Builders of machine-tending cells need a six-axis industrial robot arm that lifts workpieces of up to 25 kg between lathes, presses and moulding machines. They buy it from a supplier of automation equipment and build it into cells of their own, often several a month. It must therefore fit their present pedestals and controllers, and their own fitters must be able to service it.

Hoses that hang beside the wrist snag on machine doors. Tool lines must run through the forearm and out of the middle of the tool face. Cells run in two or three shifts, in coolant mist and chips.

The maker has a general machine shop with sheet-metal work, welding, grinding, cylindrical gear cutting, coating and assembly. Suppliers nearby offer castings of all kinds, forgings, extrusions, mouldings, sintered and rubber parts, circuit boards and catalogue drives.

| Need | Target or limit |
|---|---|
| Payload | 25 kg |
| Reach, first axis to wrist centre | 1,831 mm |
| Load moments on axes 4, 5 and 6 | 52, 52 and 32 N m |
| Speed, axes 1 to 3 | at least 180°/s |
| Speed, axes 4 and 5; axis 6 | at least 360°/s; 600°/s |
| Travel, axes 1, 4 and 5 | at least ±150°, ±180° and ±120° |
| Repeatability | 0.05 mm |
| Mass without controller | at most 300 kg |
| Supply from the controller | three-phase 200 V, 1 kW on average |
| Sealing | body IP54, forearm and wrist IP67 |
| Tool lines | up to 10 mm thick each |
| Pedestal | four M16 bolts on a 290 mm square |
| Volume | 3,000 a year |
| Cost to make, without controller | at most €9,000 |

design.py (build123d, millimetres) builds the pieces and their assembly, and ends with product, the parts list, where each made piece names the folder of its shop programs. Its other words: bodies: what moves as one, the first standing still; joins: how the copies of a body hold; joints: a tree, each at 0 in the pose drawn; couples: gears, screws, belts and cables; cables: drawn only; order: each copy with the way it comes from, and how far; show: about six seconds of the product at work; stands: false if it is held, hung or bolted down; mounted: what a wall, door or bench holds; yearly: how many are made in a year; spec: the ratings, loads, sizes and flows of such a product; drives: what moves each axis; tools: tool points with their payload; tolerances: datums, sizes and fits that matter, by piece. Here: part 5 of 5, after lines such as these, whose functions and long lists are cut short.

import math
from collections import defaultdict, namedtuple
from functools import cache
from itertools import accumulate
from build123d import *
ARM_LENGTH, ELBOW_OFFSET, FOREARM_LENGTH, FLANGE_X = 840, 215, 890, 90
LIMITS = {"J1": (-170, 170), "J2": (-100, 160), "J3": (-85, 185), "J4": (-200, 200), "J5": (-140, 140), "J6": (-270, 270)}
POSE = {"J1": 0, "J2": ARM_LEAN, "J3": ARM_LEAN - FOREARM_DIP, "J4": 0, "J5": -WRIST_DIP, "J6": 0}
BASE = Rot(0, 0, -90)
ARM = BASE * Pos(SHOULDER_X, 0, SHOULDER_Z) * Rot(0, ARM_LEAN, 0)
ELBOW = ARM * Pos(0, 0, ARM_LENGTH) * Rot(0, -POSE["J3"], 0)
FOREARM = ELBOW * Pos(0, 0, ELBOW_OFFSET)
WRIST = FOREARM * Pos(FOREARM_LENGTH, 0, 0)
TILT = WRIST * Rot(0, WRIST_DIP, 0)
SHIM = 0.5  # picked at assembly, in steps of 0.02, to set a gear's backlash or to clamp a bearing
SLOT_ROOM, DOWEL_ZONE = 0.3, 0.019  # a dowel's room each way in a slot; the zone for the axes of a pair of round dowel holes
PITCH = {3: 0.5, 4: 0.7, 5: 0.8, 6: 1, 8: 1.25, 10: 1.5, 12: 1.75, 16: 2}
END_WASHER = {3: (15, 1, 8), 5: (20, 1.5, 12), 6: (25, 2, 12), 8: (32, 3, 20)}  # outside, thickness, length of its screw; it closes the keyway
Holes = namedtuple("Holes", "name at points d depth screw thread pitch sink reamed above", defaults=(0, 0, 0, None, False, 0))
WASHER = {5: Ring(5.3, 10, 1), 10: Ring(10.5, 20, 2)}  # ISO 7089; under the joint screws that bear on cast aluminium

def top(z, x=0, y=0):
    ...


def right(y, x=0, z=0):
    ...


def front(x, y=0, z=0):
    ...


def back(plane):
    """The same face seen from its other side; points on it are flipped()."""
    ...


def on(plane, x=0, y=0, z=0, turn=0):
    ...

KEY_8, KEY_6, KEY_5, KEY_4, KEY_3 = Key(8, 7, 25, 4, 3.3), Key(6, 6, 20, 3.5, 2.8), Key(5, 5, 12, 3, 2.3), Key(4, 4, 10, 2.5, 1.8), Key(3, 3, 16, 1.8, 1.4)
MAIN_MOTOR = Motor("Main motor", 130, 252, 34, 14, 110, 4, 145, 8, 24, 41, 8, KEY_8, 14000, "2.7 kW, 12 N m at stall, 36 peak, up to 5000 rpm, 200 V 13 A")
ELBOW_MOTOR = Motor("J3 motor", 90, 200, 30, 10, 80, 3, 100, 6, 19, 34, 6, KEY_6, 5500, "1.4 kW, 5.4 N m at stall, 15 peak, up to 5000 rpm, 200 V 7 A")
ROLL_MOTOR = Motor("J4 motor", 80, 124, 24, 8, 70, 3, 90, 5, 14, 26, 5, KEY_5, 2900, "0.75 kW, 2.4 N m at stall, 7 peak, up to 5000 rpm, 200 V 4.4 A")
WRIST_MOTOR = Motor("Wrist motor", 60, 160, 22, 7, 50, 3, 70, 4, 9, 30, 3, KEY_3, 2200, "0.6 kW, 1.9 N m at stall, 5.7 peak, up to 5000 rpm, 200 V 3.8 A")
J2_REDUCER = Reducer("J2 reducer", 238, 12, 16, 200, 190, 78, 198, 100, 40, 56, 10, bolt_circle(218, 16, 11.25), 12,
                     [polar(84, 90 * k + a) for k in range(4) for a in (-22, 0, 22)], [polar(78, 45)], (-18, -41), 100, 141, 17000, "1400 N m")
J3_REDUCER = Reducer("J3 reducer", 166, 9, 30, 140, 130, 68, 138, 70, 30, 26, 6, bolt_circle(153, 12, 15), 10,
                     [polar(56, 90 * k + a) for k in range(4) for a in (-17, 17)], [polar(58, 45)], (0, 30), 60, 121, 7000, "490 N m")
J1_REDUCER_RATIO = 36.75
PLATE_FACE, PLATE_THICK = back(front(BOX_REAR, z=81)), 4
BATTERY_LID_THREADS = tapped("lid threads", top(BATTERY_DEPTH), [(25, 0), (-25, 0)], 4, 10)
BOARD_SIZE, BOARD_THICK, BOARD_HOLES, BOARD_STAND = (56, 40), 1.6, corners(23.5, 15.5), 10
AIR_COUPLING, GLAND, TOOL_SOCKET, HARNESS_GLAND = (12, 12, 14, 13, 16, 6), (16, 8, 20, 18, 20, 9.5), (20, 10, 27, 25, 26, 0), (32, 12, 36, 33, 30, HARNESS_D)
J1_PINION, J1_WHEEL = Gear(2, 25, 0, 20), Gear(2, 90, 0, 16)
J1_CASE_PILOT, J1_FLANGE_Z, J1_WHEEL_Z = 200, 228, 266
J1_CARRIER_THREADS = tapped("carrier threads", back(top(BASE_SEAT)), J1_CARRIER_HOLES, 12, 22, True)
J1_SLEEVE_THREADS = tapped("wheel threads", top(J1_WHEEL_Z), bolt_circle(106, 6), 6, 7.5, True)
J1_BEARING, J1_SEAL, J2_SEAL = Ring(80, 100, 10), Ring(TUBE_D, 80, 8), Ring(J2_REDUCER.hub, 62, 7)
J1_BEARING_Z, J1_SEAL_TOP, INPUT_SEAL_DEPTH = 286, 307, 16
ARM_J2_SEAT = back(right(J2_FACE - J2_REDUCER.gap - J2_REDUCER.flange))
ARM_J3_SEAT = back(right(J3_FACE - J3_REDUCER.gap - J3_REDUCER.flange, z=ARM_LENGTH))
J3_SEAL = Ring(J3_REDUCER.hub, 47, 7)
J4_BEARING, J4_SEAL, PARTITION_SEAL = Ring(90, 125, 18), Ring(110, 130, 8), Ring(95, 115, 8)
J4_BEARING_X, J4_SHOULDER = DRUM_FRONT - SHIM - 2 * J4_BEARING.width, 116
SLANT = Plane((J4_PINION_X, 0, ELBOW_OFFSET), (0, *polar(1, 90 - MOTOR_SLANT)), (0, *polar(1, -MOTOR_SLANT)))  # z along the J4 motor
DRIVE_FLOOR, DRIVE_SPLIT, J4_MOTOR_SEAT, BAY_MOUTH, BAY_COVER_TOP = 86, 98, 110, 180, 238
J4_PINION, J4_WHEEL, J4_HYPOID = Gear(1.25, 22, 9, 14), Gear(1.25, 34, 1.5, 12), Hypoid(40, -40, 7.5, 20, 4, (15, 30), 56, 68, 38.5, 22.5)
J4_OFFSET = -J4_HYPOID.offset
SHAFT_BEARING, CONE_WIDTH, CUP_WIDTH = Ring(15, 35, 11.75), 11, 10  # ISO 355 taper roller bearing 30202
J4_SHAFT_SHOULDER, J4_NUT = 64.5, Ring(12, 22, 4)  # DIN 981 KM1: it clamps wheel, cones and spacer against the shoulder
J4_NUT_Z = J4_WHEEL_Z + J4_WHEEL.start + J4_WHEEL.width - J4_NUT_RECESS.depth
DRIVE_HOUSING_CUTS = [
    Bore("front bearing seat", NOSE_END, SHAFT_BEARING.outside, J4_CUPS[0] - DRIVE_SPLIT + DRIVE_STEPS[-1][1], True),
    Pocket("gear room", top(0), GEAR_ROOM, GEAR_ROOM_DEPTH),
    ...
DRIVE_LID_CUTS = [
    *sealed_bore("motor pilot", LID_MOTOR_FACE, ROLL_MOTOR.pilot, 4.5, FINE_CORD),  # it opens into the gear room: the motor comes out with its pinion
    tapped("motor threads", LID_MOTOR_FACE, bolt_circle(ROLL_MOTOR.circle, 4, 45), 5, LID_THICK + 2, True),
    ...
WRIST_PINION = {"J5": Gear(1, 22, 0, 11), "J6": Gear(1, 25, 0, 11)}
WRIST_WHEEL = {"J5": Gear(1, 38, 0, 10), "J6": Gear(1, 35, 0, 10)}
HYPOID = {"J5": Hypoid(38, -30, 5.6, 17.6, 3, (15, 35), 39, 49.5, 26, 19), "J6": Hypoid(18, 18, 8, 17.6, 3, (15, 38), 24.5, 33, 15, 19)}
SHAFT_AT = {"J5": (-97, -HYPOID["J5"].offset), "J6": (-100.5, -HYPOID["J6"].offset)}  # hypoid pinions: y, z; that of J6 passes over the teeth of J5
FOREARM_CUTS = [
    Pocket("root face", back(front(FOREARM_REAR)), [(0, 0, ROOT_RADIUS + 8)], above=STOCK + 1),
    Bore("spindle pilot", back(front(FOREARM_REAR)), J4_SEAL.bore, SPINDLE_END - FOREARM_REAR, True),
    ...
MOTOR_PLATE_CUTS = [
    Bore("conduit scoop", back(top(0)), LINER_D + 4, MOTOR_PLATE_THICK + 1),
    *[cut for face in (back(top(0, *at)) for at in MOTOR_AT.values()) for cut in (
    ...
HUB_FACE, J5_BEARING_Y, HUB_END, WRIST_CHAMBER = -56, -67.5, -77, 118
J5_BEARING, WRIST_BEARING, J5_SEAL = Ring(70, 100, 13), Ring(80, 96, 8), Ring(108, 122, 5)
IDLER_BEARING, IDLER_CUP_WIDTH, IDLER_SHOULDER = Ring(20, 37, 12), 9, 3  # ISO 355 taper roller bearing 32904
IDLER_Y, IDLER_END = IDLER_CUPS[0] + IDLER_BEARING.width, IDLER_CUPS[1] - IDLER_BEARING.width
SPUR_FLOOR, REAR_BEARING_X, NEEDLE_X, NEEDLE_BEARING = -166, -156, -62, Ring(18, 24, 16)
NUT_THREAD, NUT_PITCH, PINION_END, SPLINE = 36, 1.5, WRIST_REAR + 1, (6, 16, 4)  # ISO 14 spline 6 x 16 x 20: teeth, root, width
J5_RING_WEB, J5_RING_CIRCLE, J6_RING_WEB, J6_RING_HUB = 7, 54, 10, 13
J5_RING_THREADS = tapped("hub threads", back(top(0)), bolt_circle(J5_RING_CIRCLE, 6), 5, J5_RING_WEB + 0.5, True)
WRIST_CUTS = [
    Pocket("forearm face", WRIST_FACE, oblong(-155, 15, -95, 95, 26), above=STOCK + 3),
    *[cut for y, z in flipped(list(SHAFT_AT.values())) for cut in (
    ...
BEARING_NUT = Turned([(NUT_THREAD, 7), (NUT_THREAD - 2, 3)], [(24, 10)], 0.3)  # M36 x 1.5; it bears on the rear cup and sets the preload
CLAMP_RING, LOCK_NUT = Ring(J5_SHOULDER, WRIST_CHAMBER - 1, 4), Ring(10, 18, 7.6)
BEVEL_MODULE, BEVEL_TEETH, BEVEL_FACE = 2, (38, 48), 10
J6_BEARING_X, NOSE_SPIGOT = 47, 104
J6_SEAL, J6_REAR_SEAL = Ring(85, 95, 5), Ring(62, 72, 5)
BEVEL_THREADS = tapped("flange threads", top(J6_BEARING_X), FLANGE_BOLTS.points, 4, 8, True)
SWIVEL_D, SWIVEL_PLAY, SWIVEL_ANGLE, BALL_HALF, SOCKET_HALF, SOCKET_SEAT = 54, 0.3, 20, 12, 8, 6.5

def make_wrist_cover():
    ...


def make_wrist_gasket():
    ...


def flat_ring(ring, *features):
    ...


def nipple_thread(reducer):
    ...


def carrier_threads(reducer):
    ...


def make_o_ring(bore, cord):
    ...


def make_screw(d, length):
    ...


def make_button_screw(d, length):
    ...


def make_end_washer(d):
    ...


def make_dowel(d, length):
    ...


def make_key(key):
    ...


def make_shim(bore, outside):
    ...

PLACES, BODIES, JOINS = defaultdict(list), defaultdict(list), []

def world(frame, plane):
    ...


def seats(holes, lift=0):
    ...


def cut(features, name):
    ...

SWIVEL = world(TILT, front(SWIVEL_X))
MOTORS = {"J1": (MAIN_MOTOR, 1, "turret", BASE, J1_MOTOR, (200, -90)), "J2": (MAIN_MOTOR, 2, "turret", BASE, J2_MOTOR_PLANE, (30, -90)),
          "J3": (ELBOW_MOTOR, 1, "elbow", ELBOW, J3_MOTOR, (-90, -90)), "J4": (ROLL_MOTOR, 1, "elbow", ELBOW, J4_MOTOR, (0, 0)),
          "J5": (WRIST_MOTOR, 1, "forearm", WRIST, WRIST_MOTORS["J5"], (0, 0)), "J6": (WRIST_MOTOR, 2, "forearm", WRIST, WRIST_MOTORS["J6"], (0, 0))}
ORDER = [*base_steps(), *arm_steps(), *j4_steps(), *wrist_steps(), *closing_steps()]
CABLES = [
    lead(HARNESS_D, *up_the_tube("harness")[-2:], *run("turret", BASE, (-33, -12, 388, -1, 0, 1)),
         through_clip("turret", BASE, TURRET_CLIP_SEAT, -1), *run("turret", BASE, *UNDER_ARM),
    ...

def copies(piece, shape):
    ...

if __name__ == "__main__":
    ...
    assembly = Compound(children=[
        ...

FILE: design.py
        *copies("Wrist gasket", make_wrist_gasket()),  # Wrist gasket
        *copies("Wrist cover", make_wrist_cover()),  # Wrist cover
        *copies("Button screw M3x8", make_button_screw(3, 8)),  # Button screw M3x8
        *copies("Button screw M5x10", make_button_screw(5, 10)),  # Button screw M5x10
        *copies("Button screw M5x12", make_button_screw(5, 12)),  # Button screw M5x12
        *copies("Button screw M5x16", make_button_screw(5, 16)),  # Button screw M5x16
        *copies("Button screw M6x12", make_button_screw(6, 12)),  # Button screw M6x12
        *copies("Button screw M8x20", make_button_screw(8, 20)),  # Button screw M8x20
        *copies("Dowel 4x10", make_dowel(4, 10)),  # Dowel 4x10
        *copies("Dowel 5x16", make_dowel(5, 16)),  # Dowel 5x16
        *copies("Dowel 5x24", make_dowel(5, 24)),  # Dowel 5x24
        *copies("Dowel 8x18", make_dowel(8, 18)),  # Dowel 8x18
        *copies("End washer M3", make_end_washer(3)),  # End washer M3
        *copies("End washer M5", make_end_washer(5)),  # End washer M5
        *copies("End washer M6", make_end_washer(6)),  # End washer M6
        *copies("End washer M8", make_end_washer(8)),  # End washer M8
        *copies("Key 3", make_key(KEY_3)),  # Key 3
        *copies("Key 4", make_key(KEY_4)),  # Key 4
        *copies("Key 5", make_key(KEY_5)),  # Key 5
        *copies("Key 6", make_key(KEY_6)),  # Key 6
        *copies("Key 8", make_key(KEY_8)),  # Key 8
        *copies("O-ring 50x1", make_o_ring(50, 1)),  # O-ring 50x1
        *copies("O-ring 70x1", make_o_ring(70, 1)),  # O-ring 70x1
        *copies("O-ring 82x1", make_o_ring(82, 1)),  # O-ring 82x1
        *copies("O-ring 82x2.5", make_o_ring(82, 2.5)),  # O-ring 82x2.5
        *copies("O-ring 104x1", make_o_ring(104, 1)),  # O-ring 104x1
        *copies("O-ring 110x1", make_o_ring(110, 1)),  # O-ring 110x1
        *copies("O-ring 112x2.5", make_o_ring(112, 2.5)),  # O-ring 112x2.5
        *copies("O-ring 125x1.5", make_o_ring(125, 1.5)),  # O-ring 125x1.5
        *copies("O-ring 144x1.5", make_o_ring(144, 1.5)),  # O-ring 144x1.5
        *copies("O-ring 206x2.5", make_o_ring(206, 2.5)),  # O-ring 206x2.5
        *copies("Screw M3x6", make_screw(3, 6)),  # Screw M3x6
        *copies("Screw M4x10", make_screw(4, 10)),  # Screw M4x10
        *copies("Screw M4x12", make_screw(4, 12)),  # Screw M4x12
        *copies("Screw M4x14", make_screw(4, 14)),  # Screw M4x14
        *copies("Screw M4x16", make_screw(4, 16)),  # Screw M4x16
        *copies("Screw M4x40", make_screw(4, 40)),  # Screw M4x40
        *copies("Screw M5x12", make_screw(5, 12)),  # Screw M5x12
        *copies("Screw M5x16", make_screw(5, 16)),  # Screw M5x16
        *copies("Screw M5x20", make_screw(5, 20)),  # Screw M5x20
        *copies("Screw M5x25", make_screw(5, 25)),  # Screw M5x25
        *copies("Screw M5x35", make_screw(5, 35)),  # Screw M5x35
        *copies("Screw M6x8", make_screw(6, 8)),  # Screw M6x8
        *copies("Screw M6x10", make_screw(6, 10)),  # Screw M6x10
        *copies("Screw M6x12", make_screw(6, 12)),  # Screw M6x12
        *copies("Screw M6x16", make_screw(6, 16)),  # Screw M6x16
        *copies("Screw M6x20", make_screw(6, 20)),  # Screw M6x20
        *copies("Screw M6x30", make_screw(6, 30)),  # Screw M6x30
        *copies("Screw M6x35", make_screw(6, 35)),  # Screw M6x35
        *copies("Screw M6x40", make_screw(6, 40)),  # Screw M6x40
        *copies("Screw M6x60", make_screw(6, 60)),  # Screw M6x60
        *copies("Screw M8x25", make_screw(8, 25)),  # Screw M8x25
        *copies("Screw M8x90", make_screw(8, 90)),  # Screw M8x90
        *copies("Screw M8x100", make_screw(8, 100)),  # Screw M8x100
        *copies("Screw M10x35", make_screw(10, 35)),  # Screw M10x35
        *copies("Screw M10x40", make_screw(10, 40)),  # Screw M10x40
        *copies("Screw M12x45", make_screw(12, 45)),  # Screw M12x45
        *copies("Screw M12x60", make_screw(12, 60)),  # Screw M12x60
        *copies("Screw M16x25", make_screw(16, 25)),  # Screw M16x25
        *copies("Shim 20x26", make_shim(20, 26)),  # Shim 20x26
        *copies("Shim 70x78", make_shim(70, 78)),  # Shim 70x78
        *copies("Shim 80x84", make_shim(80, 84)),  # Shim 80x84
        *copies("Shim 90x100", make_shim(90, 100)),  # Shim 90x100
        *copies("Shim 91x96", make_shim(91, 96)),  # Shim 91x96
        *copies("Shim 94x100", make_shim(94, 100)),  # Shim 94x100
        *copies("Shim 116x125", make_shim(116, 125)),  # Shim 116x125
        *copies("Washer M5", flat_ring(WASHER[5])),  # Washer M5
        *copies("Washer M10", flat_ring(WASHER[10])),  # Washer M10
    ])

# ================================================================ the product
YELLOW, BLACK, RED = "#f2c80f paint", "#161616 paint", "#b5202e plastic"
IRON, DUCTILE, A356, AL6061 = "cast iron", "ductile iron", "aluminium A356", "aluminium 6061-T6"
GEAR_STEEL, TOUGH_STEEL, C45, SHEET = "case-hardening steel 16MnCr5", "alloy steel 42CrMo4", "steel C45", "mild steel S235"


def threads(*features):
    return [{"male": False, "d": f.screw, "pitch": f.pitch, "from": list(f.at.from_local_coords((*p, 0))), "to": list(f.at.from_local_coords((*p, -f.thread)))}
            for f in features if isinstance(f, Holes) and f.thread for p in f.points]


def thread(d, pitch, z0, z1, male=True):
    return [{"male": male, "d": d, "pitch": pitch, "from": [0, 0, z0], "to": [0, 0, z1]}]


def made(material, finish, *names, **more):
    return {name: {"folder": name.lower().replace(" ", "_"), "material": material, "finish": finish, **more} for name in names}


def bought(name, material, finish, grams, **more):
    return {"bought": name, "material": material, "finish": finish, "grams": round(grams, 1), **more}


def motor_pieces(motor):
    name = f"AC servo motor {motor.side} mm, {motor.rating}, with shaft seal, spring brake 24 V and absolute encoder"
    end = thread(motor.tap, PITCH[motor.tap], -motor.reach, 2.5 * motor.tap - motor.reach, False)
    return {f"{motor.name} housing": bought(name, "aluminium", "#1d1f22 paint", 0.22 * motor.grams),
            f"{motor.name} stator": bought(name, "steel", "copper", 0.42 * motor.grams),
            f"{motor.name} rotor": bought(name, "steel", "bright steel", 0.2 * motor.grams, threads=end),
            f"{motor.name} brake": bought(name, "steel", "grey steel", 0.13 * motor.grams),
            f"{motor.name} encoder": bought(name, "PBT", RED, 0.03 * motor.grams)}


def reducer_pieces(piece, name, grams, carrier, sleeve=(), case=()):
    gear = 0.06 if sleeve else 0.033
    return {f"{piece} case": bought(name, "alloy steel", "blackened steel", 0.42 * grams, threads=threads(*case)),
            f"{piece} carrier": bought(name, "alloy steel", "blackened steel", (0.58 - gear) * grams, threads=threads(carrier)),
            f"{piece} input": bought(name, "alloy steel", "bright steel", gear * grams, threads=threads(*sleeve))}


def bearing_pieces(piece, kind, ring, grams):
    name = f"{kind} {ring.bore} x {ring.outside} x {ring.width}"
    return {f"{piece} {part} ring": bought(name, "bearing steel", "ground steel", grams / 2) for part in ("outer", "inner")}


def seal_piece(ring, rubber="NBR"):
    return bought(f"rotary shaft seal {ring.bore} x {ring.outside} x {ring.width}, type A, {rubber}", "rubber", "black rubber", 0.0017 * (ring.outside ** 2 - ring.bore ** 2) * ring.width)


def shim_piece(bore, outside):
    return bought(f"precision shim ring {bore} x {outside} x {SHIM}", "steel", "bright steel", 0.0062 * (outside ** 2 - bore ** 2) * SHIM)


def gear_set(name, **parts):
    return {piece.replace("_", " "): bought(name, "case-hardened steel", "ground steel", grams, threads=tapped_holes) for piece, (grams, tapped_holes) in parts.items()}


def fitting_piece(name, sizes, pitch, material, finish, grams):
    return bought(name, material, finish, grams, threads=thread(sizes[0], pitch, 0, -sizes[1]))


def dowel_places(holes):
    return {"features": [{"at": list(on(seat, y=holes.d / 2).origin), "position": DOWEL_ZONE} for seat in seats(holes, -holes.depth / 2)]}


def hinge(name, carrier, body, frame, plane):
    axis = world(frame, plane)
    limits = {"range": [end - POSE[name] for end in LIMITS[name]]} if name in LIMITS else {}
    return {"name": name, "type": "hinge", "on": carrier, "moves": body, "at": list(axis.origin), "axis": list(axis.z_dir), **limits}


def geared(follower, driver, ratio, *between, **more):
    return {"follows": follower, "drive": driver, "ratio": ratio, "between": list(between), **more}


def drive(axis, rated, peak, speed, **more):
    motor, number = MOTORS[axis][:2]
    return {"joint": axis, "by": [f"{motor.name} stator-{number}", f"{motor.name} rotor-{number}"], "rated": rated, "peak": peak, "speed": speed, "brake": True, **more}


def to_pose(seconds, **angles):
    return {"move": {axis: angle - POSE[axis] for axis, angle in angles.items()}, "seconds": seconds}

STANDARD = {"Screw": "ISO4762 ", "Button screw": "ISO7380 ", "Dowel": "ISO2338 ", "Washer": "ISO7089 "}
PINION_THREAD = thread(LOCK_NUT.bore, 0.75, -PINION_END, -PINION_END - 13)
product = {
    "name": "Six-axis industrial robot arm with hollow wrist, 25 kg",
    "yearly": 3000,
    "pieces": {
        **made(IRON, "#202224 paint", "Base"),
        **made(DUCTILE, YELLOW, "Turret", "Lower arm"),
        **made(A356, YELLOW, "Elbow housing", "Forearm", "Forearm cover"),
        **made(A356, BLACK, "Tilting housing", "Wrist cover", "J4 motor cover"),
        **made(A356, BLACK, "Wrist housing", threads=threads(*WRIST_CUTS)),
        **made(AL6061, "aluminium", "J4 drive housing", "J4 motor plate", "J4 partition", "Liner"),
        **made(AL6061, BLACK, "Wrist motor plate"),
        **made(GEAR_STEEL, "ground steel", "J1 pinion", "J1 centre wheel", "J4 pinion", "J4 wheel", "J5 pinion", "J5 wheel", "J6 pinion", "J6 wheel"),
        **made(TOUGH_STEEL, "blackened steel", "J4 spindle", "J5 hub"),
        **made(TOUGH_STEEL, "nickel", "Tool flange"),
        **made(C45, "blackened steel", "Cable tube", "J4 bearing cap", "J5 clamp ring", "J6 nose", "J6 retainer", "Bearing spacer"),
        **made(C45, "blackened steel", "Bearing nut", threads=thread(NUT_THREAD, NUT_PITCH, 0, BEARING_NUT.outside[0][1])),
        **made(SHEET, BLACK, "Connector plate", "Sole cover", "Drum cover", "Tool panel", "Harness bracket", "Liner clamp", "Grommet ring"),
        **made("rubber NBR", "black rubber", "Harness grommet", "Socket gasket", "Case gasket", "Connector plate gasket", "Sole gasket",
               "Drum gasket", "Tool panel gasket", "J4 cover gasket", "Forearm gasket", "Wrist gasket"),
        **made("FR4", "green plastic", "Battery board"),
        **made("structural steel S355", "blackened steel", "Stop pin"),
        **made(C45, "blackened steel", "Idler spacer"),
        **made(AL6061, "black anodised aluminium", "Conduit socket"),
        **made("acetal (POM)", "black plastic", "Conduit ball"),
        **made(SHEET, BLACK, "Loop bracket"),
        **{name: piece for motor in (MAIN_MOTOR, ELBOW_MOTOR, ROLL_MOTOR, WRIST_MOTOR) for name, piece in motor_pieces(motor).items()},
        **reducer_pieces("J1 reducer", f"hollow cycloidal reducer 250 mm, {J1_REDUCER_RATIO} to 1, 980 N m, with oil seal and output bearings for 2450 N m of tilt, 4900 at a stop", 19500, J1_CARRIER_THREADS, [J1_SLEEVE_THREADS]),
        **{name: piece for r in (J2_REDUCER, J3_REDUCER) for name, piece in reducer_pieces(
            r.name, f"cycloidal reducer {r.outside} mm, {r.ratio} to 1, {r.rating}, with output bearings and oil seal", r.grams, carrier_threads(r), case=[nipple_thread(r)]).items()},
        **gear_set(f"hypoid gear set 136 mm, {J4_HYPOID.teeth} to 1, lapped pair", J4_ring_gear=(1290, []),
                   J4_hypoid_pinion=(100, thread(J4_NUT.bore, 1, J4_NUT_Z + J4_NUT.width, J4_NUT_Z))),
        **gear_set(f"hypoid gear set 99 mm, {HYPOID['J5'].teeth} to 1, lapped pair", J5_ring_gear=(325, threads(J5_RING_THREADS)), J5_hypoid_pinion=(275, PINION_THREAD)),
        **gear_set(f"hypoid gear set 66 mm, {HYPOID['J6'].teeth} to 1, lapped pair", J6_ring_gear=(190, []), J6_hypoid_pinion=(295, PINION_THREAD)),
        **gear_set("bevel gear set, module 2, 38 and 48 teeth, lapped pair", J6_bevel_pinion=(380, thread(6, 1, J6_RING_HUB - IDLER_END - 0.5, -IDLER_END - 3, False)),
                   J6_bevel_wheel=(420, threads(BEVEL_THREADS))),
        **bearing_pieces("J1 wheel bearing", "thin section ball bearing", J1_BEARING, 150),
        **bearing_pieces("J4 bearing", "angular contact ball bearing 71918,", J4_BEARING, 560),
        **bearing_pieces("Pinion bearing", "taper roller bearing 30202,", SHAFT_BEARING, 50),
        **bearing_pieces("Idler bearing", "taper roller bearing 32904,", IDLER_BEARING, 56),
        **bearing_pieces("J5 bearing", "crossed roller bearing", J5_BEARING, 350),
        **bearing_pieces("Wrist bearing", "crossed roller bearing", WRIST_BEARING, 110),
        **{f"Needle bearing {part}": bought("drawn cup needle bearing HK1816, 18 x 24 x 16", "bearing steel", "bright steel", 9) for part in ("cup", "needles")},
        **{name: seal_piece(ring) for name, ring in (("J1 tube seal", J1_SEAL), ("J4 seal", J4_SEAL), ("J4 rear seal", PARTITION_SEAL), ("J5 seal", J5_SEAL),
                                                     ("J6 seal", J6_SEAL), ("J6 rear seal", J6_REAR_SEAL))},
        **{name: seal_piece(ring, "FKM") for name, ring in (("J2 input seal", J2_SEAL), ("J3 input seal", J3_SEAL))},
        **{name: {"bought": name.replace("O-ring", "ORING")} for name in PLACES if name.startswith("O-ring")},
        **{name: shim_piece(*map(int, name.split()[1].split("x"))) for name in PLACES if name.startswith("Shim")},
        **{name: {"bought": STANDARD[name.rpartition(" ")[0]] + name.rpartition(" ")[2], "finish": "blackened steel"} for name in PLACES if name.rpartition(" ")[0] in STANDARD},
        **{f"Key {k.width}": bought(f"parallel key DIN 6885 A {k.width} x {k.height} x {k.length}", "steel", "bright steel", 0.0074 * k.width * k.height * k.length)
           for k in (KEY_8, KEY_6, KEY_5, KEY_4, KEY_3)},
        **{f"End washer M{d}": bought(f"large washer M{d}, {outside} x {thick}", "steel", "zinc steel", 0.0057 * outside ** 2 * thick) for d, (outside, thick, _) in END_WASHER.items()},
        "Lock nut": bought("self-locking slotted shaft nut GUK M10 x 0.75, 18 x 7.6", "steel", "zinc steel", 8, threads=thread(10, 0.75, 0, LOCK_NUT.width, False)),
        "J4 lock nut": bought("slotted shaft nut KM1 M12 x 1, 22 x 4", "steel", "blackened steel", 7, threads=thread(J4_NUT.bore, 1, 0, J4_NUT.width, False)),
        "Grease plug": bought("taper screw plug DIN 906 M8 x 1", "steel", "blackened steel", 2.5, threads=thread(8, 1, 0, -8)),
        "Outlet plug": bought("taper screw plug DIN 906 M10 x 1", "steel", "blackened steel", 4, threads=thread(10, 1, 0, -8)),
        "Grease nipple": bought("grease nipple M6, DIN 71412 A, straight", "steel", "zinc steel", 3, threads=thread(6, 1, 0, -5.5)),
        "Eyebolt": bought("eye bolt DIN 580 M10", "steel", "zinc steel", 110, threads=thread(10, 1.5, 0, -17)),
        "Set screw": {"bought": "ISO4026 M6x12"},
        "Tube bush": bought("cable protection bush for a 54 hole", "PA6", "black plastic", 13),
        "V-ring": bought("V-ring seal VA-60, NBR", "rubber", "black rubber", 7),
        **{f"Lead seal {d}": bought(f"single-cable sealing plug for a 9 hole and a cable of {d}", "rubber", "black rubber", 0.6) for d in (7, 5)},
        "Earth lug": bought("crimp ring terminal M6, 4 to 6 mm2", "copper", "nickel", 3),
        "Blanking plug": bought("rubber blanking plug for a 25 hole", "rubber", "black rubber", 2.4),
        "Harness clip": bought("rubber-lined P-clip 25 x 15", "steel", "black rubber", 18),
        "Lead clip": bought("rubber-lined P-clip 15 x 9", "steel", "black rubber", 5),
        "Lead tie": bought("cable tie 4.8 x 300", "PA6", "black plastic", 2),
        "Harness gland": fitting_piece("cable gland M32 x 1.5 for cables of 18 to 25", HARNESS_GLAND, 1.5, "PA6", "black plastic", 30),
        "Cable gland": fitting_piece("cable gland M16 x 1.5 for cables of 5 to 10", GLAND, 1.5, "PA6", "black plastic", 8),
        "Tool socket": fitting_piece("round panel socket M20, keyed, 12 poles, 60 V 3 A, with cap", TOOL_SOCKET, 1, "aluminium", "aluminium", 30),
        "Air coupling": fitting_piece("push-in bulkhead air coupling M12 x 1 for 6 mm tube", AIR_COUPLING, 1, "brass", "nickel", 20),
        "Robot socket": bought("heavy-duty modular bulkhead connector 16 B, keyed, power and signal, 400 V 40 A", "aluminium", "grey paint", 320),
        "Battery case": bought("battery case for 4 C cells in series, 6 V, with lid", "ABS", "black plastic", 90, threads=threads(BATTERY_LID_THREADS)),
        "Battery lid": bought("battery case lid with contact springs", "ABS", "black plastic", 18),
        "Cell": bought("alkaline cell LR14, 1.5 V", "steel", "nickel", 68),
        "Standoff": bought("hexagon standoff M3 x 10, male and female", "brass", "nickel", 2, threads=thread(3, 0.5, 0, 0.2 - PLATE_THICK) + thread(3, 0.5, BOARD_STAND, BOARD_STAND - 7, False)),
        "Power plug": bought("angled motor plug M23, keyed, 6 poles, 250 V 40 A", "zinc", BLACK, 110),
        "Angled power plug": bought("angled motor plug M17, keyed, 6 poles, 250 V 14 A", "zinc", "nickel", 45),
        "Straight power plug": bought("straight motor plug M17, with a coding key, 6 poles, 250 V 14 A", "PA6", "black plastic", 20),
        "Angled plug": bought("angled encoder plug, keyed, 9 poles, 30 V 2 A", "zinc", "nickel", 15),
        "Straight plug": bought("straight encoder plug, with a coding key, 9 poles, 30 V 2 A", "PA6", "black plastic", 8),
    },
    "tolerances": {"Wrist housing": dowel_places(cut(WRIST_CUTS, "wrist dowels")), "Wrist motor plate": dowel_places(cut(MOTOR_PLATE_CUTS, "wrist dowels")),
                   "Forearm": dowel_places(cut(FOREARM_CUTS, "wrist dowels")),
                   "J4 drive housing": dowel_places(cut(DRIVE_HOUSING_CUTS, "lid dowels")), "J4 motor plate": dowel_places(cut(DRIVE_LID_CUTS, "lid dowels"))},
    "bodies": dict(BODIES),
    # Seals, dowels, bushes, the cable tube, the conduit's socket, the turning rings of the output, pinion and idler bearings, the needle cups and the J6 ring gear's spline are pressed.
    "joins": JOINS,
    # J1 has a hard stop, J2 and J3 take optional ones; the controller limits all six.
    "joints": [
        hinge("J1", "base", "turret", BASE, top(J1_FLANGE_Z)),
        hinge("J2", "turret", "lower arm", ARM, ARM_J2_SEAT),
        hinge("J3", "lower arm", "elbow", ARM, back(ARM_J3_SEAT)),
        hinge("J4", "elbow", "forearm", FOREARM, front(J4_BEARING_X + J4_BEARING.width)),
        hinge("J5", "forearm", "wrist", WRIST, right(J5_BEARING_Y - J5_BEARING.width / 2)),
        hinge("J6", "wrist", "flange", TILT, front(J6_BEARING_X + 4)),
        hinge("J1 wheel", "turret", "J1 wheel", BASE, top(J1_BEARING_Z)),
        hinge("J4 shaft", "elbow", "J4 shaft", ELBOW, on(SLANT, J4_OFFSET, z=DRIVE_FLOOR)),
        *[hinge(f"{axis} shaft", "forearm", f"{axis} shaft", WRIST, back(front(REAR_BEARING_X, *at))) for axis, at in SHAFT_AT.items()],
        hinge("J6 idler", "wrist", "J6 idler", TILT, right(J5_BEARING_Y)),
        *[hinge(f"{axis} rotor", body, f"{axis} rotor", frame, flange) for axis, (_, _, body, frame, flange, _) in MOTORS.items()],
        {"name": "conduit swivel", "type": "ball", "on": "wrist", "moves": "conduit end", "at": list(SWIVEL.origin), "axis": list(SWIVEL.z_dir),
         "range": [-SWIVEL_ANGLE, SWIVEL_ANGLE]},
    ],
    "couples": [
        geared("J1 wheel", "J1", J1_REDUCER_RATIO, "J1 reducer input-1", "J1 reducer carrier-1", unit=True),
        geared("J1 rotor", "J1 wheel", -J1_WHEEL.teeth / J1_PINION.teeth, "J1 pinion-1", "J1 centre wheel-1"),
        geared("J2 rotor", "J2", -J2_REDUCER.ratio, "J2 reducer input-1", "J2 reducer case-1", unit=True),
        geared("J3 rotor", "J3", -J3_REDUCER.ratio, "J3 reducer input-1", "J3 reducer case-1", unit=True),
        geared("J4 shaft", "J4", -J4_HYPOID.teeth, "J4 hypoid pinion-1", "J4 ring gear-1"),
        geared("J4 rotor", "J4 shaft", -J4_WHEEL.teeth / J4_PINION.teeth, "J4 pinion-1", "J4 wheel-1"),
        geared("J5 shaft", "J5", HYPOID["J5"].teeth, "J5 hypoid pinion-1", "J5 ring gear-1"),
        geared("J5 rotor", "J5 shaft", -WRIST_WHEEL["J5"].teeth / WRIST_PINION["J5"].teeth, "J5 pinion-1", "J5 wheel-1"),
        geared("J6 idler", "J6", -BEVEL_TEETH[1] / BEVEL_TEETH[0], "J6 bevel pinion-1", "J6 bevel wheel-1"),
        # The J6 shaft also turns 18 times with each turn of J5, which the controller adds; a couple has one driver only
        geared("J6 shaft", "J6 idler", HYPOID["J6"].teeth, "J6 hypoid pinion-1", "J6 ring gear-1"),
        geared("J6 rotor", "J6 shaft", -WRIST_WHEEL["J6"].teeth / WRIST_PINION["J6"].teeth, "J6 pinion-1", "J6 wheel-1"),
    ],
    "drives": [drive("J1", 980, 2450, 210), drive("J2", 1400, 3500, 210), drive("J3", 490, 1200, 245),
               drive("J4", 105, 260, 420), drive("J5", 90, 180, 420), drive("J6", 36, 100, 720, **{"with": "J5"})],
    "tools": [{"on": "Tool flange-1", "at": list(world(TILT, front(FLANGE_X)).origin), "payload_kg": 25}],
    "cables": CABLES,
    # Screws get threadlocker, which also seals through threads. Metal joints without an O-ring (J4 drive housing, motor plates, spindle, end washers)
    # and the liner's seats get liquid sealant, and the gear chambers grease; none of these is drawn
    "order": ORDER,
    "show": [
        to_pose(1.3, J1=-50, J2=25, J3=5, J4=0, J5=-70, J6=-60),
        to_pose(0.7, J1=-50, J2=48, J3=2, J4=0, J5=-44, J6=-140),
        to_pose(1.2, J1=10, J2=-5, J3=10, J4=40, J5=-50, J6=0),
        to_pose(1.2, J1=75, J2=30, J3=35, J4=90, J5=55, J6=140),
        to_pose(1.6, **POSE),
    ],
    "stands": False,
    "mounted": ["Base-1"],
    # The watts are the mean draw. The body is IP54, forearm and wrist IP67; one number stands for both
    "spec": {"grams": 250000, "volts": 200, "watts": 1000, "ip": 54,
             "loads": [{"on": "Tool flange-1", "newtons": 245, "way": [0, 0, -1]},
                       *[{"joint": axis, "newton_metres": moment} for axis, moment in (("J4", 52), ("J5", 52), ("J6", 32))]]},
}
